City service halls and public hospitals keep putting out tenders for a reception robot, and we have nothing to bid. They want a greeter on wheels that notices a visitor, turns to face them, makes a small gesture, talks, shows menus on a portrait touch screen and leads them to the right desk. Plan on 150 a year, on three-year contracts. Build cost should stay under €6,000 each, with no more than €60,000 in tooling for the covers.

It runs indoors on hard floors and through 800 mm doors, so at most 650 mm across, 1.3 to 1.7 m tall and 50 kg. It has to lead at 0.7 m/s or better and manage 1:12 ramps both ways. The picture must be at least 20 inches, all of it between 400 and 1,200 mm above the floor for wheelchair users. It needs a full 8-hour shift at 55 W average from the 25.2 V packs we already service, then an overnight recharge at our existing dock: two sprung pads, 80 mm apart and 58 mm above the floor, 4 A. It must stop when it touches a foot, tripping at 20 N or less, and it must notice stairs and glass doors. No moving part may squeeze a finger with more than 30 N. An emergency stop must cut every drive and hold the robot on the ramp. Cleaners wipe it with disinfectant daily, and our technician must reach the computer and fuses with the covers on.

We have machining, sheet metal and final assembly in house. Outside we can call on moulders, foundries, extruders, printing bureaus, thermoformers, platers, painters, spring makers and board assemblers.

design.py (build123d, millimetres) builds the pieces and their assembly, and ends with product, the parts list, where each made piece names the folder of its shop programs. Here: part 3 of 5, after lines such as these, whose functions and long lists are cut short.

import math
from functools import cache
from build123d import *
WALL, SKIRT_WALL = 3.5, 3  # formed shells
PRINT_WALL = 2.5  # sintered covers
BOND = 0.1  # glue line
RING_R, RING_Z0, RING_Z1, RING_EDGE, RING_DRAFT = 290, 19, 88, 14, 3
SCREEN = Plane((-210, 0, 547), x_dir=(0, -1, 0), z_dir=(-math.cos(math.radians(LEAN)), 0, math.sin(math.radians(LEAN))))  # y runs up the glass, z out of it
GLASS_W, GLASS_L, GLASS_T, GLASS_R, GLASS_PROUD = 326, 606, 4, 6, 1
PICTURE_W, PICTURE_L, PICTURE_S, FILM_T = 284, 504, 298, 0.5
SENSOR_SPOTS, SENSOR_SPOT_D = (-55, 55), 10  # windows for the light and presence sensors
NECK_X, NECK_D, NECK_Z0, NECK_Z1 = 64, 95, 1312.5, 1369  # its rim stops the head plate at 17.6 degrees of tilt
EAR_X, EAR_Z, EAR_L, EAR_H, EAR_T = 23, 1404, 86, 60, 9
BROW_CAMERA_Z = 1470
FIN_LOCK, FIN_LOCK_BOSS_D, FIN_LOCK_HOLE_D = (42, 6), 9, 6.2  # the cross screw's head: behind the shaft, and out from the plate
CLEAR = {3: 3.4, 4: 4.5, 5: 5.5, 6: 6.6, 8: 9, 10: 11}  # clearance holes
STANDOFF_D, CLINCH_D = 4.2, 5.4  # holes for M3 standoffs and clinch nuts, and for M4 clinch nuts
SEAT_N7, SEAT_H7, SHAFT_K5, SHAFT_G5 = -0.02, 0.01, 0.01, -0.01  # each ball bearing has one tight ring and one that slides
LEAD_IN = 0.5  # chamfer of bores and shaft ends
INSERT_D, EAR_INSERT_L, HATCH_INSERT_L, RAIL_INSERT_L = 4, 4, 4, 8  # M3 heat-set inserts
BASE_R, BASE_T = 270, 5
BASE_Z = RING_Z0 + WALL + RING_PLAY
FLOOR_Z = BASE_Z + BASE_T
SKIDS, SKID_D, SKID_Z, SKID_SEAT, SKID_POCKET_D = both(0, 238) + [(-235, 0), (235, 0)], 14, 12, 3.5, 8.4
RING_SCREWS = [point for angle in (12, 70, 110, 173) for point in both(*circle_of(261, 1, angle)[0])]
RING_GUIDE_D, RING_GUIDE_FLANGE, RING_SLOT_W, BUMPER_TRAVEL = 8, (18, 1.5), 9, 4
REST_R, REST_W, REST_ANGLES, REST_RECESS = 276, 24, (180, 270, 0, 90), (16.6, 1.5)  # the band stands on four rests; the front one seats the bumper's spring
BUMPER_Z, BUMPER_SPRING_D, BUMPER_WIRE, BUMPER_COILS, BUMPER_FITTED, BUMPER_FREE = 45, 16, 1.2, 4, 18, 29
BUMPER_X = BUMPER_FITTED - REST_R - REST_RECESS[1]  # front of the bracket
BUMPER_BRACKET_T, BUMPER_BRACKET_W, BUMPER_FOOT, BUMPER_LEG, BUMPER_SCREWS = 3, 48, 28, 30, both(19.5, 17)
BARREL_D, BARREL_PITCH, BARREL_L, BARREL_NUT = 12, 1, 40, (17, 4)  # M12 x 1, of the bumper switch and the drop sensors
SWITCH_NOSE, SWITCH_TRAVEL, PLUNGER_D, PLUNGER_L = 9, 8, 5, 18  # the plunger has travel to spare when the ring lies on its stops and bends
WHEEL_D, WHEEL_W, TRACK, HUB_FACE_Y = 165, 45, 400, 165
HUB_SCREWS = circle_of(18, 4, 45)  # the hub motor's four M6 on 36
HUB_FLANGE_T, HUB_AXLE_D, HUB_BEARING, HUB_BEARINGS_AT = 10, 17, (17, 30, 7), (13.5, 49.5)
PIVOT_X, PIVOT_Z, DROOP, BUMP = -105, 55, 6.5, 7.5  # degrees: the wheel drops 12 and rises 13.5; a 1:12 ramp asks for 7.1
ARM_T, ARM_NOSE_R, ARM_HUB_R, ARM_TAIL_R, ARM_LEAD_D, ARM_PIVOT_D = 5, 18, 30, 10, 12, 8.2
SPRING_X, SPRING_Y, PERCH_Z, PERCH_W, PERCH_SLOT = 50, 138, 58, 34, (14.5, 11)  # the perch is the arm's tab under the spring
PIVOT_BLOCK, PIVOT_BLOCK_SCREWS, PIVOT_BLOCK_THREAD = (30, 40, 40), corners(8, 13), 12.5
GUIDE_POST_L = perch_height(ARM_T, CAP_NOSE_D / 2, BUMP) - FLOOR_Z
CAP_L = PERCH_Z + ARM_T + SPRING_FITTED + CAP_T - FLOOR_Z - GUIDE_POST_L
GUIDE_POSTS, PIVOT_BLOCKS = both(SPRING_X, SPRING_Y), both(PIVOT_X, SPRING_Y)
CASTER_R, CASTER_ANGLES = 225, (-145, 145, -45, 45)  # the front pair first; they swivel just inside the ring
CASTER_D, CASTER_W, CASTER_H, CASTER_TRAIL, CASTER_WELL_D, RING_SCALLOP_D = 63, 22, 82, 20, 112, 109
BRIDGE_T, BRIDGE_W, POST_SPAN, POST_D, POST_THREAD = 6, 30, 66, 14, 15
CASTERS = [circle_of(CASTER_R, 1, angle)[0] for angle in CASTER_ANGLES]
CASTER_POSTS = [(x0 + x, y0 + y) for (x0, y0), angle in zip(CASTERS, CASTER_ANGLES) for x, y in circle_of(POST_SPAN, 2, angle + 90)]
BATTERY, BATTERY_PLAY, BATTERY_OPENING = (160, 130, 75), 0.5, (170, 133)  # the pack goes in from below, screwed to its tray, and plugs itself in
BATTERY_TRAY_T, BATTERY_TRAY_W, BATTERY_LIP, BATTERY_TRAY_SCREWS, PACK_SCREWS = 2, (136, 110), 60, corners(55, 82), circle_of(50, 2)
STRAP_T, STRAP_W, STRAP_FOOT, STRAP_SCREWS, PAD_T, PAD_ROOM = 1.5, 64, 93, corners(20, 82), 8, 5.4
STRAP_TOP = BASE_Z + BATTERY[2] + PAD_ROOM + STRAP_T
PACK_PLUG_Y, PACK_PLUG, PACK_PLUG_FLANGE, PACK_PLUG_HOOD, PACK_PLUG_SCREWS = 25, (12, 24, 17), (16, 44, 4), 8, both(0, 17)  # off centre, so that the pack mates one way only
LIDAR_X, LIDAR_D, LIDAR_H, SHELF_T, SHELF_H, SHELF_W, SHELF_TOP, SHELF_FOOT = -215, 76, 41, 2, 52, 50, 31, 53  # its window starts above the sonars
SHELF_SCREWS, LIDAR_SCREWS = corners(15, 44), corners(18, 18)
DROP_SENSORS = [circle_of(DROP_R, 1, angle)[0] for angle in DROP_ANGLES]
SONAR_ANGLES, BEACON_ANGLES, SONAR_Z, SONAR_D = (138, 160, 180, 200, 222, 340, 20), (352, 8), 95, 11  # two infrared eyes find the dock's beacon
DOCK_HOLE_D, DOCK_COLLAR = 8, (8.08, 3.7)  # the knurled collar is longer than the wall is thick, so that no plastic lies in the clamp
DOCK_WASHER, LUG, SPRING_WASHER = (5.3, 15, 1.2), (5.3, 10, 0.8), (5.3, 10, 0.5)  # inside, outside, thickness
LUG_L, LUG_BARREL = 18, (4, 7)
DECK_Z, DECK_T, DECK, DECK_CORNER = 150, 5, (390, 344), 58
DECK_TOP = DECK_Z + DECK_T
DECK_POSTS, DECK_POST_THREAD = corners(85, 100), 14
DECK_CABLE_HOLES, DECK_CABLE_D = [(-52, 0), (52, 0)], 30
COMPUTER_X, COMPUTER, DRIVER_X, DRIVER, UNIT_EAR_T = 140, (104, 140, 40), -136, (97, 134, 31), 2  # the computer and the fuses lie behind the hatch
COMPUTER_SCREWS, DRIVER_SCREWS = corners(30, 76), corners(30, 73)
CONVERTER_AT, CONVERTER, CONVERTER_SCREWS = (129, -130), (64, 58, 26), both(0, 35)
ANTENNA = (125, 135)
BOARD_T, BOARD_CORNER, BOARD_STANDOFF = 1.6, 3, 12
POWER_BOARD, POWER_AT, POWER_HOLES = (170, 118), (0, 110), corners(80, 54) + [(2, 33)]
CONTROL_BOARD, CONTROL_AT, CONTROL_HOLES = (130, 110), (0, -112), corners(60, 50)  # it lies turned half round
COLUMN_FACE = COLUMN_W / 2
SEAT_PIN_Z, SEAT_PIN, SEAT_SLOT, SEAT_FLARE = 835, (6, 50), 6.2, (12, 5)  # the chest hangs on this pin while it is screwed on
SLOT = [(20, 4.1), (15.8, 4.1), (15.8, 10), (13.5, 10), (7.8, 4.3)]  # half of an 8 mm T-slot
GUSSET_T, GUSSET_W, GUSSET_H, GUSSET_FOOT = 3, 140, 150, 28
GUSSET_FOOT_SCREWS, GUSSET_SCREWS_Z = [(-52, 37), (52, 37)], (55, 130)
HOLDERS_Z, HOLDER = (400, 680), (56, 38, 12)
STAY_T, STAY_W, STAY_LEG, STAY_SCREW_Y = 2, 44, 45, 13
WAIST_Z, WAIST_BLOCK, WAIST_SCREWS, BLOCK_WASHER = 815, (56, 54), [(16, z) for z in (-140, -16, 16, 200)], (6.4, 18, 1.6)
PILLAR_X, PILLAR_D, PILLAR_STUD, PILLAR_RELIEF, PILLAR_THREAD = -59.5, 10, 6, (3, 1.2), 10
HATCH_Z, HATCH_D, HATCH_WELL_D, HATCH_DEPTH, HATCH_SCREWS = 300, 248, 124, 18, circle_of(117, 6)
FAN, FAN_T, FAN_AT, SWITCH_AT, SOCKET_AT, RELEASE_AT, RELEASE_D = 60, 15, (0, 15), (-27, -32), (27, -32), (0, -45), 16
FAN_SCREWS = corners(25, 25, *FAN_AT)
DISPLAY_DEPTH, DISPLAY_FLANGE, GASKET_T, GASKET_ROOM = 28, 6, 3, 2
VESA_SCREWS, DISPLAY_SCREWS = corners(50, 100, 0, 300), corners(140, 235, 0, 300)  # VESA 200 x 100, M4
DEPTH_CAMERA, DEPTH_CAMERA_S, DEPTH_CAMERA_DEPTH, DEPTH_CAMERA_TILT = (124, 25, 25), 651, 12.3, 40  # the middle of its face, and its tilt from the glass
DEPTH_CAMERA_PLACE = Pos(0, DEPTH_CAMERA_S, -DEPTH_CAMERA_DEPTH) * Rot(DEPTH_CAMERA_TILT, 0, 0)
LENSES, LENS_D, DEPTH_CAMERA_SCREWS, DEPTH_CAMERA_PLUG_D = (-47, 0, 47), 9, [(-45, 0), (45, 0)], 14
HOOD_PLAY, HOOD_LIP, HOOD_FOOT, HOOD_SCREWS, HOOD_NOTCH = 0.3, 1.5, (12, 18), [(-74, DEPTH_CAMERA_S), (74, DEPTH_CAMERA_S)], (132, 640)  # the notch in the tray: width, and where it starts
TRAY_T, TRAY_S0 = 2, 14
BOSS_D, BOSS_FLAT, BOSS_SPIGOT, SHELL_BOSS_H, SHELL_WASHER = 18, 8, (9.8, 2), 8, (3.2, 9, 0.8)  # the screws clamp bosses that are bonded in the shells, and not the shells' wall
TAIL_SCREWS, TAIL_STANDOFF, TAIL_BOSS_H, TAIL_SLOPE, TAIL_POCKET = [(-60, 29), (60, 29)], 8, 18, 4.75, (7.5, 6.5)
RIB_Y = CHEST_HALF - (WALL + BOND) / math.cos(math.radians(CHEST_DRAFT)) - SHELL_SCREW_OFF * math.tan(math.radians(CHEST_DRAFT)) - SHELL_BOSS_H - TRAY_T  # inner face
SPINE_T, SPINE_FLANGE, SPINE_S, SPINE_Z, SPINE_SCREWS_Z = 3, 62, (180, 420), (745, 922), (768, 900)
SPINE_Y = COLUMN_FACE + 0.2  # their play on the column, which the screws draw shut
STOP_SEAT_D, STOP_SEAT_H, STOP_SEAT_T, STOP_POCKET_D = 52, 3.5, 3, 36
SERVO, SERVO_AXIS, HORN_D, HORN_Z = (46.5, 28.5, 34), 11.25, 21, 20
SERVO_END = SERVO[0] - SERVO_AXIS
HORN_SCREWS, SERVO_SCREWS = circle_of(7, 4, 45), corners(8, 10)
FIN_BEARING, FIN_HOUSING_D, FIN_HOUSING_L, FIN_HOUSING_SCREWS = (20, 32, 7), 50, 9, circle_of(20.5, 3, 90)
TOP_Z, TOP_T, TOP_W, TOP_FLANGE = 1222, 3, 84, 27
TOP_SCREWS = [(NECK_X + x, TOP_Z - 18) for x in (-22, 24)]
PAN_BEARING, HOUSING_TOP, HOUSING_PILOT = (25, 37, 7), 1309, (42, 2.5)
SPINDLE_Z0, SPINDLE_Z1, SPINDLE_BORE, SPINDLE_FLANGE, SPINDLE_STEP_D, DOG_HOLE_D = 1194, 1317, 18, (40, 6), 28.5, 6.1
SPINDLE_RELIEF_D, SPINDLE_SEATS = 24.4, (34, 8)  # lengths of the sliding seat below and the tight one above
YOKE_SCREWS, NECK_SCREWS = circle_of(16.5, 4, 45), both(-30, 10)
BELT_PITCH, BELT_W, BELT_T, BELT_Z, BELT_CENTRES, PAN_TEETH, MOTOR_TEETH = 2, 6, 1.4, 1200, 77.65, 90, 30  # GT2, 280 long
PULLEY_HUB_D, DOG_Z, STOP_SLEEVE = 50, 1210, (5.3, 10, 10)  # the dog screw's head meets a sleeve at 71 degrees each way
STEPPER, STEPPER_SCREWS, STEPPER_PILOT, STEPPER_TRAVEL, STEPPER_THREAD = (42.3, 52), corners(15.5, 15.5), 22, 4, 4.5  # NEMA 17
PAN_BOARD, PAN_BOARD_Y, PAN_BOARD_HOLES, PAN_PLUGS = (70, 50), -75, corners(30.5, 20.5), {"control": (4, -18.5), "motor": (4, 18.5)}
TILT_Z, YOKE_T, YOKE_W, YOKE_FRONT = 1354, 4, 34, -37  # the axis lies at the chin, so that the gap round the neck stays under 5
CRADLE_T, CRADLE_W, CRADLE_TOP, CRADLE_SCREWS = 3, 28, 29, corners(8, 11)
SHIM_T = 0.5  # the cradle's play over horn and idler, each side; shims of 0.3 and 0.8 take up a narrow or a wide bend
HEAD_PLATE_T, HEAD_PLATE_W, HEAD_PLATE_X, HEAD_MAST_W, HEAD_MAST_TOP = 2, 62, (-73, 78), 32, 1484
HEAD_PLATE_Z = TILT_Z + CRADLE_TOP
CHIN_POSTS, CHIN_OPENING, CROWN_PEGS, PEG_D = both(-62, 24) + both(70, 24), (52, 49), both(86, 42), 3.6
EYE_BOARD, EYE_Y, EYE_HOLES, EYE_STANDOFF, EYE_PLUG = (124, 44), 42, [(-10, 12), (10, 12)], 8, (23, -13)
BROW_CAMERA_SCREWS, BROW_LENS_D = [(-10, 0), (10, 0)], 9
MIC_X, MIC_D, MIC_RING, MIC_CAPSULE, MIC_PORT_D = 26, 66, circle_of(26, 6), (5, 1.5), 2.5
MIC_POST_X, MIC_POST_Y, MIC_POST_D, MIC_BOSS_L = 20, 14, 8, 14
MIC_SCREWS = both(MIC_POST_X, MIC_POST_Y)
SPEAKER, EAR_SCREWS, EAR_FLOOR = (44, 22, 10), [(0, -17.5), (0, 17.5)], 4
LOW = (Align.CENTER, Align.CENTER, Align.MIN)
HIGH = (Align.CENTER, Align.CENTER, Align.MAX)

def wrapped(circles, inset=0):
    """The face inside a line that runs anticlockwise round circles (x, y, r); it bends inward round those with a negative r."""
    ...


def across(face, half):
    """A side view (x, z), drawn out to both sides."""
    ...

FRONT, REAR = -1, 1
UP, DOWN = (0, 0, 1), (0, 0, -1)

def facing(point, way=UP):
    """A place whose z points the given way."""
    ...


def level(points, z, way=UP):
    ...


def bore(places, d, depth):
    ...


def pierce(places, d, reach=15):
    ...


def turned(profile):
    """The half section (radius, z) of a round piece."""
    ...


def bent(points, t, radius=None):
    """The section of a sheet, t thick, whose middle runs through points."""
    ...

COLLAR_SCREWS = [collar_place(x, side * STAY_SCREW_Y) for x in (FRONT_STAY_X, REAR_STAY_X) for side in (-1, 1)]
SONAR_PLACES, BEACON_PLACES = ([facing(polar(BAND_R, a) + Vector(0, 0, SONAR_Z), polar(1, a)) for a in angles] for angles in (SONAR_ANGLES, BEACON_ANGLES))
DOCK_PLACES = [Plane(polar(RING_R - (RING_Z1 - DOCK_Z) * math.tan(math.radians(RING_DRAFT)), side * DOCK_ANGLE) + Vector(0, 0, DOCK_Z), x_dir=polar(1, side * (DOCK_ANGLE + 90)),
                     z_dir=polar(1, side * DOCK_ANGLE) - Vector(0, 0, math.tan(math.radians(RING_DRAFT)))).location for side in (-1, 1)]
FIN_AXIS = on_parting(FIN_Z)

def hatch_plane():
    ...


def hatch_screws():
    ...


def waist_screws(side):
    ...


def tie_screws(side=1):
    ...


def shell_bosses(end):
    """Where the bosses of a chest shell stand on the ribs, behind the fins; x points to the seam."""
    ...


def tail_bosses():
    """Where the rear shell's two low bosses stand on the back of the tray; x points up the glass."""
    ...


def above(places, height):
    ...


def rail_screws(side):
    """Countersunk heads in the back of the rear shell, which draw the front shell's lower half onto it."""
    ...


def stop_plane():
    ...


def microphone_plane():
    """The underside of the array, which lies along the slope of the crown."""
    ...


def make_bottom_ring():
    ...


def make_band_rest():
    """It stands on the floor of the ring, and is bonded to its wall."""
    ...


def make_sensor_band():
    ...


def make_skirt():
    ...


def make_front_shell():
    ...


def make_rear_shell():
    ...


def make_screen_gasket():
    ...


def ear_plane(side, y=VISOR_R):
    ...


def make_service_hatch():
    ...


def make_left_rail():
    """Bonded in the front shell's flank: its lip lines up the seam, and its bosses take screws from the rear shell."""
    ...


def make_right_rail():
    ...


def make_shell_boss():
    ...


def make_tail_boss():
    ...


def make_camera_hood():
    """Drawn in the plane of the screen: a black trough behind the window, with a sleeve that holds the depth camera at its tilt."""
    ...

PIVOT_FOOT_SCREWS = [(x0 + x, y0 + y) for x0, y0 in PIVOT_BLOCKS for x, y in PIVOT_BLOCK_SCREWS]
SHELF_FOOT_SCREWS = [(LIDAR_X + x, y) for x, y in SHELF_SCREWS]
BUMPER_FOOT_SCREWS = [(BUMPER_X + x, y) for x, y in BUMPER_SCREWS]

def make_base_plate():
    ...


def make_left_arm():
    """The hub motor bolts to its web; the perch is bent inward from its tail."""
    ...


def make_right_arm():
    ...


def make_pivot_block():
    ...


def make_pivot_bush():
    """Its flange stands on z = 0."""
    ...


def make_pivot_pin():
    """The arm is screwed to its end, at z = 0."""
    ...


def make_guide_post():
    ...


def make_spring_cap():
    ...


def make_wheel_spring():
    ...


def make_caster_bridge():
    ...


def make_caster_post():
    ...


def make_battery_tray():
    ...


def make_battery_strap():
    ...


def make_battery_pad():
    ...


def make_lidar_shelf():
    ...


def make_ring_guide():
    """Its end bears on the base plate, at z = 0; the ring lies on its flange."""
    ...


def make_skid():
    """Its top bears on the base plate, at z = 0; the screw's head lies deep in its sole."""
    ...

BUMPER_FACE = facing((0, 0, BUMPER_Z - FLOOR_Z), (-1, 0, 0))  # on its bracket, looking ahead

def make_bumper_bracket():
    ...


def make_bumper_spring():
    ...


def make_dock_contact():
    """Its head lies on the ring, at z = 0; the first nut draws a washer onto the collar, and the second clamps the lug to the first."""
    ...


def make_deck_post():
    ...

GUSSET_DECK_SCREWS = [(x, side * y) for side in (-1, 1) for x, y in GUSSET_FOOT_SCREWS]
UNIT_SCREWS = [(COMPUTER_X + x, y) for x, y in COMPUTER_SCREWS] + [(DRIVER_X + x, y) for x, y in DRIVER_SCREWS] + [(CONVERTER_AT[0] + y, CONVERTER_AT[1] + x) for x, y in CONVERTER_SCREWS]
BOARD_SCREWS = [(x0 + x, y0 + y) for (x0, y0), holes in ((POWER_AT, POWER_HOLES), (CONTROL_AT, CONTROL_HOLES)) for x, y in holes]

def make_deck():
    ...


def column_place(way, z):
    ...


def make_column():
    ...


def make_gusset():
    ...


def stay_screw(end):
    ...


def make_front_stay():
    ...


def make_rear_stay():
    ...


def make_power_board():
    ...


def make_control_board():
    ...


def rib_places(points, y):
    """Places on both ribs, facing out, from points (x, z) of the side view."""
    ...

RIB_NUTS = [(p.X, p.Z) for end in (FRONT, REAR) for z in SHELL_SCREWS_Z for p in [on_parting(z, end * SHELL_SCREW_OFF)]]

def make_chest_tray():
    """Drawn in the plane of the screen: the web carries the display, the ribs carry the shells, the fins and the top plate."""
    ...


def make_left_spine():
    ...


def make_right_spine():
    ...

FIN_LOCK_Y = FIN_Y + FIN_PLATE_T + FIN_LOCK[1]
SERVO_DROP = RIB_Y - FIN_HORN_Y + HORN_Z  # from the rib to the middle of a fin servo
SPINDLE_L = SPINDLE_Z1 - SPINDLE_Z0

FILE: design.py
def make_spindle():
    """Only the upper bearing is tight on it; the lower one and the pulley slide on, and it is relieved between them."""
    r, tight, relief, inside = (PAN_BEARING[0] + SHAFT_G5) / 2, (PAN_BEARING[0] + SHAFT_K5) / 2, SPINDLE_RELIEF_D / 2, SPINDLE_BORE / 2
    (flange_d, flange_t), (lower, upper), shoulder = SPINDLE_FLANGE, SPINDLE_SEATS, HOUSING_TOP - SPINDLE_Z0
    with BuildPart() as spindle:
        revolve(turned([(inside, 0), (r - LEAD_IN, 0), (r, LEAD_IN), (r, lower), (relief, lower + 1), (relief, shoulder - upper - 1), (tight, shoulder - upper), (tight, shoulder), (SPINDLE_STEP_D / 2, shoulder),
                        (SPINDLE_STEP_D / 2, SPINDLE_L - flange_t), (flange_d / 2, SPINDLE_L - flange_t), (flange_d / 2, SPINDLE_L), (inside, SPINDLE_L)]), Axis.Z)
        bore(level(YOKE_SCREWS, SPINDLE_L), 3, flange_t)
        bore([facing((0, -r - 1, DOG_Z - SPINDLE_Z0), (0, -1, 0))], DOG_HOLE_D, 6)
    return spindle.part


def make_yoke():
    t, x, axis = YOKE_T, SERVO_END + YOKE_T / 2, TILT_Z - SPINDLE_Z1
    with BuildPart() as yoke:
        add(across(bent([(YOKE_FRONT, t / 2), (x, t / 2), (x, axis + SERVO[1] / 2)], t), YOKE_W / 2))
        pierce([(0, 0)], SPINDLE_BORE + 0.5)
        pierce(YOKE_SCREWS, CLEAR[3])
        pierce(NECK_SCREWS, 3)
        pierce([facing((x, y, axis + z), (1, 0, 0)) for z, y in SERVO_SCREWS], CLEAR[3], 3)
    return yoke.part


def make_cradle():
    t, y, top = CRADLE_T, HORN_Z + SHIM_T + CRADLE_T / 2, CRADLE_TOP - CRADLE_T / 2
    with BuildPart() as cradle:
        extrude(Plane.YZ * bent([(-y, -CRADLE_W), (-y, top), (y, top), (y, -CRADLE_W)], t), CRADLE_W / 2, both=True)
        add(across(wrapped([(0, 0, CRADLE_W / 2), (0, 2 * CRADLE_TOP, CRADLE_W / 2)]), 30), mode=Mode.INTERSECT)
        pierce([facing((x, 0, z), (0, 1, 0)) for x, z in HORN_SCREWS], CLEAR[3], 30)
        pierce(level(CRADLE_SCREWS, CRADLE_TOP), 3, 4)
    return cradle.part


def make_cradle_shim():
    with BuildPart() as shim:
        Cylinder(CRADLE_W / 2, SHIM_T, align=LOW)
        pierce(HORN_SCREWS, CLEAR[3])
    return shim.part


EYE_PLANE = Plane((HEAD_PLATE_X[0] + HEAD_PLATE_T - EYE_STANDOFF, 0, EAR_Z), x_dir=(0, -1, 0), z_dir=(-1, 0, 0))
BROW_PLANE = Plane((HEAD_PLATE_X[0], 0, BROW_CAMERA_Z), x_dir=(0, -1, 0), z_dir=(-1, 0, 0))


def make_head_plate():
    t, (front, rear) = HEAD_PLATE_T, HEAD_PLATE_X
    with BuildPart() as plate:
        add(across(bent([(front + t / 2, HEAD_MAST_TOP), (front + t / 2, HEAD_PLATE_Z + t / 2), (0, HEAD_PLATE_Z + t / 2)], t), HEAD_MAST_W / 2))
        with BuildSketch(Plane.XY.offset(HEAD_PLATE_Z)):
            with Locations((front + 2 * t + 1, 0)):
                RectangleRounded(rear - front - 2 * t - 1, HEAD_PLATE_W, 5, align=(Align.MIN, Align.CENTER))
        extrude(amount=t)
        pierce(level(CRADLE_SCREWS + CHIN_POSTS + MIC_SCREWS, HEAD_PLATE_Z), CLEAR[3])
        pierce([EYE_PLANE.location * Pos(x, y) for x, y in EYE_HOLES], STANDOFF_D)
        pierce([BROW_PLANE.location * Pos(x, y) for x, y in BROW_CAMERA_SCREWS], CLEAR[3])
        pierce([BROW_PLANE.location], 9)
    return plate.part


# ---------------------------------------------------------------- standard parts
HEADS = {"ISO7380": {3: (5.7, 1.65, 2), 4: (7.6, 2.2, 2.5), 5: (9.5, 2.75, 3), 6: (10.5, 3.3, 4)}, "ISO4762": {3: (5.5, 3, 2.5), 4: (7, 4, 3), 6: (10, 6, 5), 8: (13, 8, 6)},
         "ISO10642": {3: (6.7, 1.86, 2), 5: (11.2, 3.1, 3)}, "TAPPING": {2.9: (5.5, 2.4, 2), 3.5: (6.6, 2.9, 2.5)}, "ISO4026": {3: (3, 0, 1.5), 4: (4, 0, 2)}}  # across, high, key
NUTS = {3: (5.5, 2.4), 4: (7, 3.2), 5: (8, 4.7), 6: (10, 5.2), 8: (13, 4), 10: (16, 8.4), 16: (19, 3), 22: (25, 5)}  # across flats, high


@cache
def screw(name):
    kind, size = name.split()
    d, length = (float(v) for v in size.lstrip("M").split("x"))
    across_head, high, key = HEADS[kind][d]
    r, head, tip = d / 2, across_head / 2, 0.8 * d if kind == "TAPPING" else 0.12 * d
    top = {"ISO7380": [(r, 0), (head, 0), (head, 0.15 * high), (0.9 * head, 0.4 * high), (0.42 * head, high)], "ISO4762": [(r, 0), (head, 0), (head, 0.9 * high), (0.9 * head, high)],
           "TAPPING": [(r, 0), (head, 0), (head, 0.58 * high), (0.66 * head, high)], "ISO10642": [(r, -high), (head, 0)], "ISO4026": [(r, 0)]}[kind]
    with BuildPart() as part:
        revolve(turned([(0, -length), (0.2 * r if kind == "TAPPING" else r - tip, -length), (r, tip - length), *top, (0, top[-1][1])]), Axis.Z)
        with BuildSketch(Plane.XY.offset(top[-1][1])):
            RegularPolygon(key / 2, 6, major_radius=False)
        extrude(amount=-0.55 * key, mode=Mode.SUBTRACT)
    return part.part


@cache
def nut(d):
    flats, high = NUTS[d]
    with BuildPart() as part:
        with BuildSketch():
            RegularPolygon(flats / 2, 6, major_radius=False)
            Circle(d / 2, mode=Mode.SUBTRACT)
        extrude(amount=high)
    return part.part


def round_part(profile):
    with BuildPart() as part:
        revolve(turned(profile), Axis.Z)
    return part.part


@cache
def sleeve(inside, outside, length):
    return round_part([(inside / 2, 0), (outside / 2, 0), (outside / 2, length), (inside / 2, length)])


def bearing_rings(size):
    inside, outside, width = size
    r, middle, edge = (inside / 2, outside / 2), inside / 2 + 0.16 * (outside - inside), 0.3
    return [round_part([(race, 0), (fit + way * edge, 0), (fit, edge), (fit, width - edge), (fit + way * edge, width), (race, width)]) for fit, race, way in zip(r, (middle, middle + 0.05), (1, -1))]


def make_seat_pin():
    r, length = SEAT_PIN[0] / 2, SEAT_PIN[1]
    return round_part([(0, 0), (r - 0.6, 0), (r, 0.6), (r, length - 0.6), (r - 0.6, length), (0, length)])


def cable_bush(hole, length):
    r = hole / 2
    return round_part([(r - 1.2, -length), (r - 0.4, -length), (r, 1 - length), (r, 0), (r + 1.8, 0), (r + 1.8, 1.5), (r - 0.4, 1.5), (r - 1.2, 0.7)])


def clinch_nut(d):
    shank, body, high = {3: (STANDOFF_D, 6.3, 1.5), 4: (CLINCH_D, 7.9, 2)}[d]
    return round_part([(d / 2, -0.9), (shank / 2, -0.9), (shank / 2, 0), (body / 2, 0), (body / 2, high), (d / 2, high)])


def make_dock_lug():
    (inside, outside, t), (barrel_d, barrel_l) = LUG, LUG_BARREL
    with BuildPart() as lug:
        with BuildSketch():
            Circle(outside / 2)
            Rectangle(LUG_L, barrel_d - 1, align=(Align.MIN, Align.CENTER))
            Circle(inside / 2, mode=Mode.SUBTRACT)
        extrude(amount=t)
        with Locations(facing((LUG_L, 0, barrel_d / 2 - t / 2), (1, 0, 0))):
            Cylinder(barrel_d / 2, barrel_l, align=HIGH)
    return lug.part


def make_slot_nut():
    """Its origin lies in the column's face."""
    lip = COLUMN_FACE - SLOT[1][0]
    with BuildPart() as part:
        extrude(Plane.XZ * Face(Wire.make_polygon([(3.9, -2), (3.9, -lip), (6.7, -lip), (6.7, -8), (5, -9.7), (-5, -9.7), (-6.7, -8), (-6.7, -lip), (-3.9, -lip), (-3.9, -2)])), 11, both=True)
        pierce([(0, 0)], 6)
    return part.part


def heat_set_insert(length):
    return round_part([(1.5, -length), (INSERT_D / 2, -length), (INSERT_D / 2, 0), (1.5, 0)])


def make_lock_nut():
    with BuildPart() as part:
        add(nut(6))
        revolve(turned([(3, 5.2), (4.7, 5.2), (4, 7), (3, 7)]), Axis.Z)
    return part.part


def make_grommet():
    r = DECK_CABLE_D / 2
    return round_part([(r - 1, -2), (r + 2, -2), (r + 2, 0), (r, 0), (r, DECK_T), (r + 2, DECK_T), (r + 2, DECK_T + 2), (r - 1, DECK_T + 2), (r - 2, DECK_T), (r - 2, 0)])


def make_cable_holder():
    """Its origin lies in the column's face; its foot grips the lips of the slot."""
    (width, reach, high), lip = HOLDER, COLUMN_FACE - SLOT[1][0]
    with BuildPart() as holder:
        with BuildSketch(Plane.XZ):
            with Locations((0, reach / 2)):
                RectangleRounded(width, reach, 5)
                RectangleRounded(width - 5, reach - 5, 2.5, mode=Mode.SUBTRACT)
            Polygon((-4.1, 1), (-4.1, -lip), (-7, -lip), (-7, -7), (7, -7), (7, -lip), (4.1, -lip), (4.1, 1), align=None)
        extrude(amount=high / 2, both=True)
    return holder.part


# ---------------------------------------------------------------- bought units but for the display
HUB_RIM_D, HUB_Z0 = 122, TRACK / 2 - WHEEL_W / 2 - HUB_FACE_Y

def make_hub_stator():
    (near, far), width, r = HUB_BEARINGS_AT, HUB_BEARING[2], HUB_AXLE_D / 2
    with BuildPart() as stator:
        revolve(turned([(5, 0), (24, 0), (24, HUB_FLANGE_T), (r, HUB_FLANGE_T), (r, near + width), (10.4, near + width), (10.4, 32), (34, 32), (34, 24), (52, 24), (52, 46), (34, 46), (34, 38),
                        (10.4, 38), (10.4, far), (r, far), (r, far + width), (0, far + width), (0, 28), (5, 28)]), Axis.Z)
        bore(level(HUB_SCREWS, HUB_FLANGE_T), 6, HUB_FLANGE_T)
        with Locations((0, 0, 35)), PolarLocations(45, 27):
            Box(12, 3.5, 30, mode=Mode.SUBTRACT)
    return stator.part


def make_hub_brake():
    return round_part([(10.4, 38), (32, 38), (32, 48), (10.4, 48)])


def make_hub_rotor():
    (near, far), width, seat, rim = HUB_BEARINGS_AT, HUB_BEARING[2], HUB_BEARING[1] / 2, HUB_RIM_D / 2
    return round_part([(12.5, HUB_Z0), (rim, HUB_Z0), (rim, HUB_Z0 + WHEEL_W), (24, HUB_Z0 + WHEEL_W), (20, 60), (0, 60), (0, 57.5), (12.5, 57.5), (12.5, far + width), (seat, far + width), (seat, far),
                       (19, far), (22, 53), (52.6, 53), (52.6, 17), (22, 17), (19, near + width), (seat, near + width), (seat, near), (12.5, near)])


def make_tyre():
    with BuildPart() as tyre:
        with Locations((0, 0, HUB_Z0)):
            Cylinder(WHEEL_D / 2, WHEEL_W, align=LOW)
        fillet(tyre.edges().filter_by(GeomType.CIRCLE), 13)
        pierce([(0, 0)], HUB_RIM_D, 70)
    return tyre.part


def make_caster_stem():
    z = CASTER_H
    return round_part([(0, z - 14), (9, z - 14), (9, z - 11), (5, z - 11), (5, z - 4), (14, z - 4), (14, z), (5, z), (5, z + 16), (0, z + 16)])


def make_caster_fork():
    z, axle, half = CASTER_H - 4.05, CASTER_D / 2, CASTER_W / 2 + 0.5
    with BuildPart() as fork:
        add(across(wrapped([(CASTER_TRAIL, axle, 7), (10, z - 9, 6), (-10, z - 9, 6)]), half + 2))
        Box(120, 2 * half, 200, mode=Mode.SUBTRACT)
        with Locations((0, 0, z)):
            Cylinder(22, 6.9, align=HIGH)
        pierce([(0, 0, z)], 10.1, 10)
        with Locations(facing((CASTER_TRAIL, 0, axle), (0, 1, 0))):
            Cylinder(3, 2 * half + 7)
    return fork.part


def make_caster_wheel():
    with BuildPart() as wheel:
        Cylinder(CASTER_D / 2, CASTER_W)
        fillet(wheel.edges().filter_by(GeomType.CIRCLE), 5)
        pierce([(0, 0)], 6.1)
    return wheel.part


def make_battery():
    with BuildPart() as pack:
        Box(*BATTERY, align=LOW)
        fillet(pack.edges().filter_by(Axis.Z), 8)
        chamfer(pack.edges().group_by(Axis.Z)[-1], 3)
        with Locations((0, PACK_PLUG_Y, STRAP_TOP - BASE_Z)):
            Box(PACK_PLUG[0] + 0.6, PACK_PLUG[1] + 0.6, PACK_PLUG[2] + 1, align=HIGH, mode=Mode.SUBTRACT)
        bore(level(PACK_SCREWS, 0, DOWN), 4, 8)
    return pack.part


def make_battery_plug():
    """Its flange lies on the strap, at z = 0."""
    with BuildPart() as plug:
        Box(*PACK_PLUG, align=HIGH)
        chamfer(plug.edges().group_by(Axis.Z)[0], 2)
        Box(*PACK_PLUG_FLANGE, align=LOW)
        Box(*PACK_PLUG[:2], PACK_PLUG_FLANGE[2] + PACK_PLUG_HOOD, align=LOW)
        pierce(PACK_PLUG_SCREWS, 3)
    return plug.part


def make_lidar():
    with BuildPart() as lidar:
        r = LIDAR_D / 2
        revolve(turned([(0, 0), (r, 0), (r, 22), (r - 2, 22), (r - 2, LIDAR_H - 2), (r - 4, LIDAR_H), (0, LIDAR_H)]), Axis.Z)
        bore(level(LIDAR_SCREWS, 0, DOWN), 3, 8)
    return lidar.part


def barrel(nose, wall):
    """A threaded barrel that looks toward +z, with its lock nut behind the wall that it is screwed into."""
    r, tail, (nut_d, nut_t) = BARREL_D / 2, nose - BARREL_L, BARREL_NUT
    return round_part([(0, tail), (3, tail), (r, tail + 4), (r, -wall - nut_t), (nut_d / 2, -wall - nut_t), (nut_d / 2, -wall), (r, -wall), (r, nose), (0, nose)])


def make_drop_sensor():
    return barrel(0, BASE_T)


def make_bumper_switch():
    with BuildPart() as switch:
        add(barrel(SWITCH_NOSE, BUMPER_BRACKET_T))
        bore([(0, 0, SWITCH_NOSE)], PLUNGER_D + 0.1, SWITCH_NOSE + PLUNGER_L + SWITCH_TRAVEL - BUMPER_FITTED)
    return switch.part


def make_bumper_plunger():
    r, tip = PLUNGER_D / 2, BUMPER_FITTED
    return round_part([(0, tip - PLUNGER_L), (r, tip - PLUNGER_L), (r, tip - 1), (r - 1, tip), (0, tip)])


def make_sonar():
    r = SONAR_D / 2
    return round_part([(0, -20), (r, -20), (r, 0), (r + 1, 0), (r + 0.5, 1), (r - 1.5, 1), (r - 1.5, 0.5), (0, 0.5)])


def finned_unit(size, screws):
    length, width, high = size
    with BuildPart() as unit:
        Box(length, width, high, align=LOW)
        with Locations((0, 0, high)), GridLocations(0, 9, 1, int(width // 9) - 1):
            Box(length, 5.5, 8, align=HIGH, mode=Mode.SUBTRACT)
        Box(length - 16, 2 * screws[1][1] + 12, UNIT_EAR_T, align=LOW)
        pierce(screws, CLEAR[4], UNIT_EAR_T + 1)
    return unit.part


def make_computer():
    return finned_unit(COMPUTER, COMPUTER_SCREWS)


def make_wheel_driver():
    return finned_unit(DRIVER, DRIVER_SCREWS)


def make_motor_converter():
    return finned_unit(CONVERTER, CONVERTER_SCREWS)


def make_antenna():
    return round_part([(0, -DECK_T - 5), (3, -DECK_T - 5), (3, 0), (5, 0), (5, 24), (3, 100), (0, 102)])


def make_fan():
    with BuildPart() as fan:
        with BuildSketch():
            RectangleRounded(FAN, FAN, 4)
            Circle(FAN / 2 - 2, mode=Mode.SUBTRACT)
            with GridLocations(50, 50, 2, 2):
                Circle(CLEAR[4] / 2, mode=Mode.SUBTRACT)
        extrude(amount=FAN_T)
        Cylinder(12, FAN_T - 1, align=LOW)
        Box(FAN - 2, 3, 2, align=LOW)
        with Locations((0, 0, FAN_T / 2 + 1)), PolarLocations(18.5, 7):
            Box(15, 12, 1, rotation=(35, 0, 0))
    return fan.part


def make_main_switch():
    with BuildPart() as switch:
        Box(19, 12.7, 11, align=HIGH)
        Box(7.8, 4.8, 17.1, align=HIGH)
        Box(21, 15, 2, align=LOW)
        extrude(Plane.XZ * Face(Wire.make_polygon([(-8.3, 2), (8.3, 2), (8.3, 5), (-8.3, 3)])), 5, both=True)
    return switch.part


def make_charge_socket():
    return round_part([(0, -13), (3.25, -13), (3.25, -8), (4, -8), (4, 0), (5, 0), (5, 2), (2.8, 2), (2.8, -7), (0, -7)])


def keyed_barrel(profile, key, reach):
    """A round panel switch, with a lug for the notch in its hole."""
    with BuildPart() as part:
        revolve(turned(profile), Axis.Z)
        Box(key, reach, 2, align=(Align.CENTER, Align.MIN, Align.MAX))
    return part.part


def make_release_switch():
    r = RELEASE_D / 2
    return keyed_barrel([(0, -26), (r - 1, -26), (r - 1, -10), (r, -10), (r, 0), (r + 2, 0), (r + 2, 2), (r, 4), (0, 4)], 2, r + 1.2)


def make_stop_button():
    return keyed_barrel([(0, -42), (10.5, -42), (10.5, -14), (11, -14), (11, 0), (15, 0), (15, 6), (9, 8), (9, 14), (20, 14), (20, 20), (14, 24), (0, 25)], 2.9, 12.6)


def make_glow_lamp():
    return round_part([(0, -4), (1.5, -4), (1.5, 0), (2.9, 0), (2.9, 1), (2.5, 1), (2.5, 6.1), (1.8, 7.9), (0, 8.6)])


def make_display_case():
    with BuildPart() as case:
        with BuildSketch(Plane.XY.offset(-DISPLAY_DEPTH)):
            with Locations((0, GLASS_L / 2)):
                RectangleRounded(GLASS_W - 3, GLASS_L - 3, GLASS_R)
        extrude(amount=DISPLAY_DEPTH + GLASS_PROUD - GLASS_T)
        with BuildSketch(Plane.XY.offset(-WALL - GASKET_ROOM)):
            with Locations((0, GLASS_L / 2)):
                RectangleRounded(GLASS_W + 2 * DISPLAY_FLANGE, GLASS_L + 2 * DISPLAY_FLANGE, GLASS_R + DISPLAY_FLANGE)
        extrude(amount=-1.5)
        bore(level(VESA_SCREWS + DISPLAY_SCREWS, -DISPLAY_DEPTH, DOWN), 4, 8)
    return case.part


def make_screen_glass():
    with BuildPart() as glass:
        with BuildSketch(Plane.XY.offset(GLASS_PROUD)):
            with Locations((0, GLASS_L / 2)):
                RectangleRounded(GLASS_W, GLASS_L, GLASS_R)
        extrude(amount=-GLASS_T)
        add(make_touch_panel(), mode=Mode.SUBTRACT)
        bore([(x, (PICTURE_S + PICTURE_L / 2 + GLASS_L) / 2, GLASS_PROUD) for x in SENSOR_SPOTS], SENSOR_SPOT_D, FILM_T)
    return glass.part


def make_touch_panel():
    with BuildPart() as panel:
        with Locations((0, PICTURE_S, GLASS_PROUD)):
            Box(PICTURE_W, PICTURE_L, FILM_T, align=HIGH)
    return panel.part


def make_depth_camera():
    """Its face lies at z = 0."""
    with BuildPart() as camera:
        with BuildSketch():
            RectangleRounded(*DEPTH_CAMERA[:2], 6)
        extrude(amount=-DEPTH_CAMERA[2])
        bore([(x, 0, 0) for x in LENSES], LENS_D, 0.5)
        bore(level(DEPTH_CAMERA_SCREWS, -DEPTH_CAMERA[2], DOWN), 3, 8)
    return camera.part


def make_servo_case():
    with BuildPart() as case:
        with Locations((SERVO[0] / 2 - SERVO_AXIS, 0, 0)):
            Box(*SERVO)
        fillet(case.edges().filter_by(Axis.Z), 2)
        pierce([(0, 0)], 8.1, 20)
        bore([facing((0, 0, way * HORN_Z), (0, 0, way)) for way in (-1, 1)], HORN_D + 0.2, 10.05)
        bore([facing((SERVO_END, y, z), (1, 0, 0)) for y, z in SERVO_SCREWS], 3, 7)
    return case.part


def make_servo_horn():
    """The horn, with the idler on the far side of the case."""
    with BuildPart() as horn:
        Cylinder(4, 2 * HORN_Z)
        for way in (-1, 1):
            with Locations(facing((0, 0, way * HORN_Z), (0, 0, way))):
                Cylinder(HORN_D / 2, 10, align=HIGH)
            bore(level(HORN_SCREWS, way * HORN_Z, (0, 0, way)), 3, 8)
    return horn.part


def make_stepper_case():
    """Its face lies at z = 0, and its shaft points down."""
    side, length = STEPPER
    with BuildPart() as case:
        Box(side, side, length, align=LOW)
        chamfer(case.edges().filter_by(Axis.Z), 4)
        Cylinder(STEPPER_PILOT / 2, 2, align=HIGH)
        bore([(0, 0, 32)], 22.4, 24)
        bore([(0, 0, 42)], 5.1, 44)
        bore(level(STEPPER_SCREWS, 0, DOWN), 3, STEPPER_THREAD)
    return case.part


def make_stepper_rotor():
    with BuildPart() as rotor:
        revolve(turned([(0, -24), (2.5, -24), (2.5, 8.1), (11, 8.1), (11, 31.9), (2.5, 31.9), (2.5, 41), (0, 41)]), Axis.Z)
        with Locations((3, 0, -24)):
            Box(2, 6, 18, align=LOW, mode=Mode.SUBTRACT)
    return rotor.part


def pulley_r(teeth):
    return teeth * BELT_PITCH / (2 * math.pi) - 0.25


def pulley(teeth, hole, hub_d, hub_top, nose=None):
    """A flanged GT2 pulley about the middle of its belt; the belt lies on the tips of its teeth."""
    r, half = pulley_r(teeth), BELT_W / 2 + 0.5
    top = [(nose[0] / 2, hub_top), (nose[0] / 2, nose[1]), (hole / 2, nose[1])] if nose else [(hole / 2, hub_top)]
    with BuildPart() as part:
        revolve(turned([(hole / 2, -half - 1), (r + 2, -half - 1), (r + 2, -half), (r, -half), (r, half), (r + 2, half), (r + 2, half + 1), (hub_d / 2, half + 1), (hub_d / 2, hub_top), *top]), Axis.Z)
        with BuildSketch():
            with PolarLocations(r - 0.2, teeth):
                Circle(0.55)
        extrude(amount=half, both=True, mode=Mode.SUBTRACT)
    return part.part


def make_pan_pulley():
    with BuildPart() as part:
        add(pulley(PAN_TEETH, PAN_BEARING[0] + 0.04, PULLEY_HUB_D, 15, (SPINDLE_STEP_D, TOP_Z - HOUSING_PILOT[1] - BELT_Z)))
        bore([facing((0, -PULLEY_HUB_D / 2, DOG_Z - BELT_Z), (0, -1, 0))], 6, 14)
        bore([facing((0, PULLEY_HUB_D / 2, DOG_Z - BELT_Z), (0, 1, 0))], 4, 14)
    return part.part


def make_motor_pulley():
    with BuildPart() as part:
        add(pulley(MOTOR_TEETH, 5.02, 14, 13))
        bore([facing((7, 0, 9), (1, 0, 0))], 3, 6)
    return part.part


def make_belt():
    wheels = [(0, 0, pulley_r(PAN_TEETH)), (0, BELT_CENTRES, pulley_r(MOTOR_TEETH))]
    with BuildPart() as belt:
        extrude(wrapped(wheels, -BELT_T).cut(wrapped(wheels)), BELT_W / 2, both=True)
    return belt.part


def make_brow_camera():
    with BuildPart() as camera:
        Box(28, 22, 8, align=LOW)
        Cylinder(6, 13, align=LOW)
        bore(level(BROW_CAMERA_SCREWS, 0, DOWN), 3, 6)
    return camera.part


def make_microphone_array():
    with BuildPart() as array:
        Cylinder(MIC_D / 2, BOARD_T, align=LOW)
        with Locations(*level(MIC_RING, BOARD_T)):
            Cylinder(MIC_CAPSULE[0] / 2, MIC_CAPSULE[1], align=LOW)
        pierce([(x, 0) for x in (-MIC_POST_Y, MIC_POST_Y)], 3.2)
    return array.part


def make_speaker():
    with BuildPart() as speaker:
        Box(*SPEAKER, align=HIGH)
        with BuildSketch():
            SlotOverall(SPEAKER[0] - 4, SPEAKER[1] - 4)
        extrude(amount=-1.5, mode=Mode.SUBTRACT)
    return speaker.part


# ---------------------------------------------------------------- where things stand
SIDES = (-1, 1)  # left, right
NECK = Pos(NECK_X, 0, 0)
BOARD_Z = DECK_Z + BOARD_STANDOFF


def hub_place(side):
    return Plane((0, side * HUB_FACE_Y, WHEEL_D / 2), x_dir=(1, 0, 0), z_dir=(0, side, 0)).location


def pivot_place(side, y):
    return facing((PIVOT_X, side * y, PIVOT_Z), (0, side, 0))


def flank(side, y):
    """About a fin's shaft, facing out, with its own y upright."""
    return Plane(FIN_AXIS + Vector(0, side * y, 0), x_dir=(-side, 0, 0), z_dir=(0, side, 0)).location


def under(place, depth):
    """The place at the far side of a wall, facing the other way."""
    return place * Pos(0, 0, -depth) * Rot(180, 0, 0)


SERVO_PLACES = [flank(side, RIB_Y - SERVO_DROP) * Rot(0, 0, -90) for side in SIDES] + [Plane((NECK_X, 0, TILT_Z), x_dir=(1, 0, 0), z_dir=(0, -1, 0)).location]
GUSSET_NUTS = [column_place((0, side, 0), DECK_TOP + z) for z in GUSSET_SCREWS_Z for side in SIDES]
STAY_NUTS = [column_place((end, 0, 0), stay_screw(end).position.Z) for end in (FRONT, REAR)]
SPINE_NUTS = [column_place((0, side, 0), z) for z in SPINE_SCREWS_Z for side in SIDES]
BLOCK_NUT = column_place((1, 0, 0), WAIST_Z)
PILLAR_FEET = [facing((PILLAR_X, side * (SPINE_Y + SPINE_T), WAIST_Z), (0, side, 0)) for side in SIDES]
STEPPER_PLACE = NECK * Pos(0, BELT_CENTRES, TOP_Z)
PAN_BOARD_PLACE = NECK * Pos(0, PAN_BOARD_Y, TOP_Z - BOARD_STANDOFF) * Rot(0, 180, 0)  # it hangs under the top plate
HOLDER_PLACES = [column_place((0, side, 0), z) for z in HOLDERS_Z for side in SIDES]
BUSH_PLACES = [facing((x, y + way * PIVOT_BLOCK[1] / 2, PIVOT_Z), (0, way, 0)) for x, y in PIVOT_BLOCKS for way in SIDES]
FIN_LOCKS = [facing(FIN_AXIS + Vector(FIN_LOCK[0], side * FIN_LOCK_Y, 0), (1, 0, 0)) for side in SIDES]
BUMPER_PLACE = Pos(BUMPER_X, 0, FLOOR_Z)
DOCK_WASHERS = [under(place, DOCK_COLLAR[1]) for place in DOCK_PLACES]
DOCK_NUTS = above(DOCK_WASHERS, DOCK_WASHER[2])
DOCK_LUGS = above(DOCK_NUTS, NUTS[5][1])

# Machine screws that go into steel or aluminium come with a nylon locking patch (DIN 267-28), which their standard names leave out; those in heat-set inserts have none
SCREWS = {
    "Ring screw": "ISO7380 M4x12", "Skid screw": "ISO7380 M4x8", "Hub screw": "ISO4762 M6x12", "Pivot screw": "ISO4762 M8x20", "Pivot block screw": "ISO10642 M5x16", "Post screw": "ISO7380 M6x16", "Bridge screw": "ISO7380 M6x16",
    "Cap screw": "ISO4762 M6x45", "Pack screw": "ISO7380 M4x8", "Battery plug screw": "ISO7380 M3x5", "Bumper screw": "ISO7380 M4x8",
    "Strap screw": "ISO7380 M4x6", "Battery tray screw": "ISO7380 M4x8", "Shelf screw": "ISO7380 M4x8", "Lidar screw": "ISO7380 M3x8", "Foot screw": "ISO7380 M5x16", "Deck screw": "ISO7380 M5x16", "Column screw": "ISO4762 M8x25",
    "Gusset foot screw": "ISO4762 M6x16", "Gusset screw": "ISO7380 M6x12", "Unit screw": "ISO7380 M4x8", "Board screw": "ISO7380 M3x8", "Stay screw": "ISO7380 M6x20", "Collar screw": "ISO7380 M4x10",
    "Hatch screw": "ISO7380 M3x8", "Fan screw": "ISO7380 M4x25", "Block screw": "ISO4762 M6x25", "Spine screw": "ISO7380 M6x20", "Waist screw": "TAPPING 3.5x13", "Pillar screw": "ISO7380 M4x10",
    "Display screw": "ISO7380 M4x8", "VESA screw": "ISO7380 M4x10", "Depth camera screw": "ISO7380 M3x8", "Hood screw": "TAPPING 2.9x9.5", "Top plate screw": "ISO7380 M4x8",
    "Shell screw": "ISO7380 M3x16", "Tail screw": "ISO7380 M3x20", "Rail screw": "ISO10642 M3x10",
    "Fin housing screw": "ISO7380 M3x8", "Servo bracket screw": "ISO7380 M3x6", "Servo screw": "ISO7380 M3x8", "Fin screw": "ISO4762 M3x50", "Fin lock screw": "ISO4762 M3x40", "Fin cover screw": "TAPPING 2.9x13",
    "Pan housing screw": "ISO7380 M5x12", "Stop screw": "ISO7380 M5x20", "Pan set screw": "ISO4026 M4x12",
    "Stepper screw": "ISO7380 M3x6", "Dog screw": "ISO4762 M6x16", "Pulley screw": "ISO4026 M3x4", "Pan board screw": "ISO7380 M3x8",
    "Saddle screw": "ISO7380 M3x8", "Yoke screw": "ISO7380 M3x10", "Neck screw": "ISO7380 M3x6", "Microphone screw": "TAPPING 2.9x9.5",
    "Cradle screw": "ISO7380 M3x8", "Head plate screw": "ISO7380 M3x6", "Chin screw": "TAPPING 2.9x9.5", "Head board screw": "ISO7380 M3x6", "Brow camera screw": "ISO7380 M3x6", "Ear screw": "ISO7380 M3x16",
}


def copies(shape, places):
    return [place * shape for place in places]


def screws(name, places):
    return copies(screw(SCREWS[name]), places)


if __name__ == "__main__":
    hatch = hatch_plane().location
    hatch_floor = hatch * Pos(0, 0, PRINT_WALL - HATCH_DEPTH)
    hubs = [hub_place(side) for side in SIDES]
    hub_bearings = [hub * Pos(0, 0, z) for hub in hubs for z in HUB_BEARINGS_AT]
    pan_bearings = [NECK * Pos(0, 0, z) for z in (TOP_Z - HOUSING_PILOT[1], HOUSING_TOP - PAN_BEARING[2])]
    fin_bearings = [flank(side, RIB_Y - FIN_BEARING[2]) for side in SIDES]
    ears = [NECK * ear_plane(side).location for side in SIDES]
    tray_back = SCREEN.location * Pos(0, 0, -DISPLAY_DEPTH - TRAY_T)
    hub_inner, hub_outer = bearing_rings(HUB_BEARING)
    pan_inner, pan_outer = bearing_rings(PAN_BEARING)
    fin_inner, fin_outer = bearing_rings(FIN_BEARING)
    stop_seat = stop_plane().location * Pos(0, 0, STOP_SEAT_H)
    microphones = NECK * microphone_plane().location
    rail_places = rail_screws(-1) + rail_screws(1)
    rib_bosses = shell_bosses(FRONT) + shell_bosses(REAR)
    shell_washers, tail_washers = above(rib_bosses, SHELL_BOSS_H + BOSS_SPIGOT[1]), above(tail_bosses(), TAIL_BOSS_H + BOSS_SPIGOT[1])
    depth_camera = SCREEN.location * DEPTH_CAMERA_PLACE
    bumper_face = BUMPER_PLACE * BUMPER_FACE
    waist_places = waist_screws(-1) + waist_screws(1) + tie_screws()

    assembly = Compound(children=[
        Location((0, 0, BASE_Z)) * make_base_plate(),  # Base plate-1
        Location() * make_left_arm(),  # Left swing arm-1
        Location() * make_right_arm(),  # Right swing arm-1
        *copies(make_hub_stator(), hubs),  # Hub stator
        *copies(make_hub_brake(), hubs),  # Hub brake
        *copies(make_hub_rotor(), hubs),  # Hub rotor
        *copies(make_tyre(), hubs),  # Tyre
        *copies(hub_inner, hub_bearings),  # Hub bearing inner
        *copies(hub_outer, hub_bearings),  # Hub bearing outer
        *screws("Hub screw", [under(hub * Pos(x, y), ARM_T) for hub in hubs for x, y in HUB_SCREWS]),  # Hub screw
        *copies(cable_bush(ARM_LEAD_D, ARM_T), [under(hub, ARM_T) for hub in hubs]),  # Lead bush
        *copies(make_pivot_block(), level(PIVOT_BLOCKS, FLOOR_Z)),  # Pivot block
        *copies(make_pivot_bush(), BUSH_PLACES),  # Pivot bush
        *copies(make_pivot_pin(), [pivot_place(side, HUB_FACE_Y - ARM_T) for side in SIDES]),  # Pivot pin
        *screws("Pivot screw", [pivot_place(side, HUB_FACE_Y) for side in SIDES]),  # Pivot screw
        *screws("Pivot block screw", level(PIVOT_FOOT_SCREWS, BASE_Z, DOWN)),  # Pivot block screw
        *copies(make_guide_post(), level(GUIDE_POSTS, FLOOR_Z)),  # Guide post
        *copies(make_wheel_spring(), level(GUIDE_POSTS, PERCH_Z + ARM_T)),  # Wheel spring
        *copies(make_spring_cap(), level(GUIDE_POSTS, FLOOR_Z + GUIDE_POST_L)),  # Spring cap
        *screws("Cap screw", level(GUIDE_POSTS, FLOOR_Z + GUIDE_POST_L + CAP_L)),  # Cap screw
        *copies(make_caster_post(), level(CASTER_POSTS, FLOOR_Z)),  # Caster post
        *screws("Post screw", level(CASTER_POSTS + GUIDE_POSTS, BASE_Z, DOWN)),  # Post screw
        *copies(make_caster_bridge(), [Location((x, y, CASTER_H), angle) for (x, y), angle in zip(CASTERS, CASTER_ANGLES)]),  # Caster bridge
        *copies(make_caster_stem(), level(CASTERS, 0)),  # Caster stem
        *copies(make_caster_fork(), level(CASTERS, 0)),  # Caster fork
        *copies(make_caster_wheel(), [facing((x + CASTER_TRAIL, y, CASTER_D / 2), (0, 1, 0)) for x, y in CASTERS]),  # Caster wheel
        *copies(nut(10), level(CASTERS, CASTER_H + BRIDGE_T)),  # Caster nut
        *screws("Bridge screw", level(CASTER_POSTS, CASTER_H + BRIDGE_T)),  # Bridge screw
        Location((0, 0, BASE_Z - BATTERY_TRAY_T)) * make_battery_tray(),  # Battery tray-1
        *screws("Battery tray screw", level(BATTERY_TRAY_SCREWS, BASE_Z - BATTERY_TRAY_T, DOWN)),  # Battery tray screw
        Location((0, 0, BASE_Z)) * make_battery(),  # Battery-1
        *screws("Pack screw", level(PACK_SCREWS, BASE_Z - BATTERY_TRAY_T, DOWN)),  # Pack screw
        Location((0, PACK_PLUG_Y, STRAP_TOP)) * make_battery_plug(),  # Battery plug-1
        *screws("Battery plug screw", level([(x, PACK_PLUG_Y + y) for x, y in PACK_PLUG_SCREWS], STRAP_TOP - STRAP_T, DOWN)),  # Battery plug screw
        Location((0, 0, BASE_Z + BATTERY[2] + PAD_ROOM - PAD_T)) * make_battery_pad(),  # Battery pad-1
        Location((0, 0, FLOOR_Z)) * make_battery_strap(),  # Battery strap-1
        *screws("Strap screw", level(STRAP_SCREWS, FLOOR_Z + STRAP_T)),  # Strap screw
        Location((LIDAR_X, 0, FLOOR_Z)) * make_lidar_shelf(),  # Lidar shelf-1
        Location((LIDAR_X, 0, FLOOR_Z + SHELF_H)) * make_lidar(),  # Lidar-1
        *screws("Lidar screw", level([(LIDAR_X + x, y) for x, y in LIDAR_SCREWS], FLOOR_Z + SHELF_H - SHELF_T, DOWN)),  # Lidar screw
        *screws("Shelf screw", level(SHELF_FOOT_SCREWS, FLOOR_Z + SHELF_T)),  # Shelf screw
        *copies(make_drop_sensor(), level(DROP_SENSORS, BASE_Z, DOWN)),  # Drop sensor
        BUMPER_PLACE * make_bumper_bracket(),  # Bumper bracket-1
        *screws("Bumper screw", level(BUMPER_FOOT_SCREWS, FLOOR_Z + BUMPER_BRACKET_T)),  # Bumper screw
        bumper_face * make_bumper_switch(),  # Bumper switch-1
        bumper_face * make_bumper_plunger(),  # Bumper plunger-1
        bumper_face * make_bumper_spring(),  # Bumper spring-1
        *copies(make_deck_post(), level(DECK_POSTS, FLOOR_Z)),  # Deck post
        *screws("Foot screw", level(DECK_POSTS, BASE_Z, DOWN)),  # Foot screw
        Location((0, 0, DECK_Z)) * make_deck(),  # Deck-1
        *screws("Deck screw", level(DECK_POSTS, DECK_TOP)),  # Deck screw
        *copies(make_grommet(), level(DECK_CABLE_HOLES, DECK_Z)),  # Grommet
        *copies(sleeve(3, STANDOFF_D, BOARD_STANDOFF), level(BOARD_SCREWS, DECK_Z)),  # Board standoff
        Location((*POWER_AT, BOARD_Z)) * make_power_board(),  # Power board-1
        Location((*CONTROL_AT, BOARD_Z), 180) * make_control_board(),  # Control board-1
        *screws("Board screw", level(BOARD_SCREWS, BOARD_Z + BOARD_T)),  # Board screw
        Location((COMPUTER_X, 0, DECK_TOP)) * make_computer(),  # Computer-1
        Location((DRIVER_X, 0, DECK_TOP)) * make_wheel_driver(),  # Wheel driver-1
        Location((*CONVERTER_AT, DECK_TOP), 90) * make_motor_converter(),  # Motor converter-1
        *screws("Unit screw", level(UNIT_SCREWS, DECK_TOP + UNIT_EAR_T)),  # Unit screw
        Location((*ANTENNA, DECK_TOP)) * make_antenna(),  # Antenna-1
        Location((0, 0, DECK_TOP)) * make_column(),  # Column-1
        *screws("Column screw", level([(0, 0)], DECK_Z, DOWN)),  # Column screw
        facing((0, -SEAT_PIN[1] / 2, SEAT_PIN_Z), (0, 1, 0)) * make_seat_pin(),  # Seat pin-1
        *copies(make_slot_nut(), GUSSET_NUTS + STAY_NUTS + SPINE_NUTS + [BLOCK_NUT]),  # Slot nut
        *copies(make_gusset(), [Location((0, 0, DECK_TOP), (0, 0, 90 - 90 * side)) for side in SIDES]),  # Gusset
        *screws("Gusset foot screw", level(GUSSET_DECK_SCREWS, DECK_TOP + GUSSET_T)),  # Gusset foot screw
        *copies(make_lock_nut(), level(GUSSET_DECK_SCREWS, DECK_Z, DOWN)),  # Gusset nut
        *copies(make_cable_holder(), HOLDER_PLACES),  # Cable holder
        *screws("Gusset screw", [place * Pos(0, 0, GUSSET_T) for place in GUSSET_NUTS]),  # Gusset screw
        Location() * make_front_stay(),  # Front stay-1
        Location() * make_rear_stay(),  # Rear stay-1

        *copies(clinch_nut(4), [under(place, SKIRT_WALL + STAY_T) for place in COLLAR_SCREWS] + [under(place, SPINE_T) for place in PILLAR_FEET] + [under(place, TOP_T) for place in rib_places(TOP_SCREWS, RIB_Y)]),  # Clinch nut
        *screws("Stay screw", [stay_screw(end) for end in (FRONT, REAR)]),  # Stay screw

        Location() * make_bottom_ring(),  # Bottom ring-1
        *copies(make_ring_guide(), level(RING_SCREWS, BASE_Z)),  # Ring guide
        *screws("Ring screw", level(RING_SCREWS, RING_Z0 - RING_GUIDE_FLANGE[1], DOWN)),  # Ring screw
        *copies(make_skid(), level(SKIDS, BASE_Z)),  # Skid
        *screws("Skid screw", level(SKIDS, BASE_Z - SKID_SEAT, DOWN)),  # Skid screw
        *copies(make_band_rest(), [Rot(0, 0, angle) for angle in REST_ANGLES]),  # Band rest
        *copies(make_dock_contact(), DOCK_PLACES),  # Dock contact
        *copies(sleeve(*DOCK_WASHER), DOCK_WASHERS),  # Dock washer
        *copies(nut(5), DOCK_NUTS + above(DOCK_LUGS, LUG[2] + SPRING_WASHER[2])),  # Dock nut
        *copies(make_dock_lug(), DOCK_LUGS),  # Dock lug
        *copies(sleeve(*SPRING_WASHER), above(DOCK_LUGS, LUG[2])),  # Dock spring washer
        Location() * make_sensor_band(),  # Sensor window band-1
        *copies(make_sonar(), SONAR_PLACES),  # Ultrasonic sensor
        *copies(make_sonar(), BEACON_PLACES),  # Dock sensor
        Location() * make_skirt(),  # Skirt-1
        *screws("Collar screw", COLLAR_SCREWS),  # Collar screw
        hatch * make_service_hatch(),  # Service hatch-1
        *screws("Hatch screw", [place * Pos(0, 0, PRINT_WALL) for place in hatch_screws()]),  # Hatch screw
        *copies(heat_set_insert(HATCH_INSERT_L), hatch_screws()),  # Hatch insert
        under(hatch_floor * Pos(*FAN_AT), PRINT_WALL) * make_fan(),  # Fan-1
        *screws("Fan screw", [hatch_floor * Pos(x, y) for x, y in FAN_SCREWS]),  # Fan screw
        *copies(nut(4), [under(hatch_floor * Pos(x, y), PRINT_WALL + FAN_T) for x, y in FAN_SCREWS]),  # Fan nut
        hatch_floor * Pos(*SWITCH_AT) * make_main_switch(),  # Main switch-1
        hatch_floor * Pos(*SOCKET_AT) * make_charge_socket(),  # Charge socket-1
        under(hatch_floor * Pos(*SOCKET_AT), PRINT_WALL) * nut(8),  # Socket nut-1
        hatch_floor * Pos(*RELEASE_AT) * make_release_switch(),  # Brake release switch-1
        under(hatch_floor * Pos(*RELEASE_AT), PRINT_WALL) * nut(RELEASE_D),  # Release switch nut-1

        SCREEN.location * make_chest_tray(),  # Chest tray-1
        *copies(clinch_nut(3), [under(place, 0) for place in rib_places(RIB_NUTS, RIB_Y)]),  # Rib nut
        *copies(sleeve(3, STANDOFF_D, TAIL_STANDOFF), [SCREEN.location * place for place in level(TAIL_SCREWS, -DISPLAY_DEPTH, DOWN)]),  # Tail standoff
        SCREEN.location * make_display_case(),  # Display case-1
        SCREEN.location * make_screen_glass(),  # Screen glass-1
        SCREEN.location * make_touch_panel(),  # Touch panel-1
        *screws("Display screw", [tray_back * place for place in level(DISPLAY_SCREWS, 0, DOWN)]),  # Display screw
        Location() * make_left_spine(),  # Left spine-1
        Location() * make_right_spine(),  # Right spine-1
        *screws("VESA screw", [tray_back * place for place in level(VESA_SCREWS, -SPINE_T, DOWN)]),  # VESA screw
        *screws("Spine screw", [place * Pos(0, 0, SPINE_Y - COLUMN_FACE + SPINE_T) for place in SPINE_NUTS]),  # Spine screw
        SCREEN.location * make_camera_hood(),  # Camera hood-1
        *screws("Hood screw", [tray_back * place for place in level(HOOD_SCREWS, 0, DOWN)]),  # Hood screw
        depth_camera * make_depth_camera(),  # Depth camera-1
        *screws("Depth camera screw", [depth_camera * place for place in level(DEPTH_CAMERA_SCREWS, -DEPTH_CAMERA[2] - PRINT_WALL, DOWN)]),  # Depth camera screw
        SCREEN.location * Pos(0, GLASS_L / 2, -WALL - GASKET_ROOM) * make_screen_gasket(),  # Screen gasket-1
        Location() * make_front_shell(),  # Front shell-1
        Location() * make_rear_shell(),  # Rear shell-1
        Location() * make_left_rail(),  # Left seam rail-1
        Location() * make_right_rail(),  # Right seam rail-1
        *copies(heat_set_insert(RAIL_INSERT_L), [place * Pos(0, 0, -WALL - BOND / 2) for place in rail_places]),  # Rail insert
        *screws("Rail screw", rail_places),  # Rail screw
        *copies(make_shell_boss(), rib_bosses),  # Shell boss
        *copies(make_tail_boss(), tail_bosses()),  # Tail boss
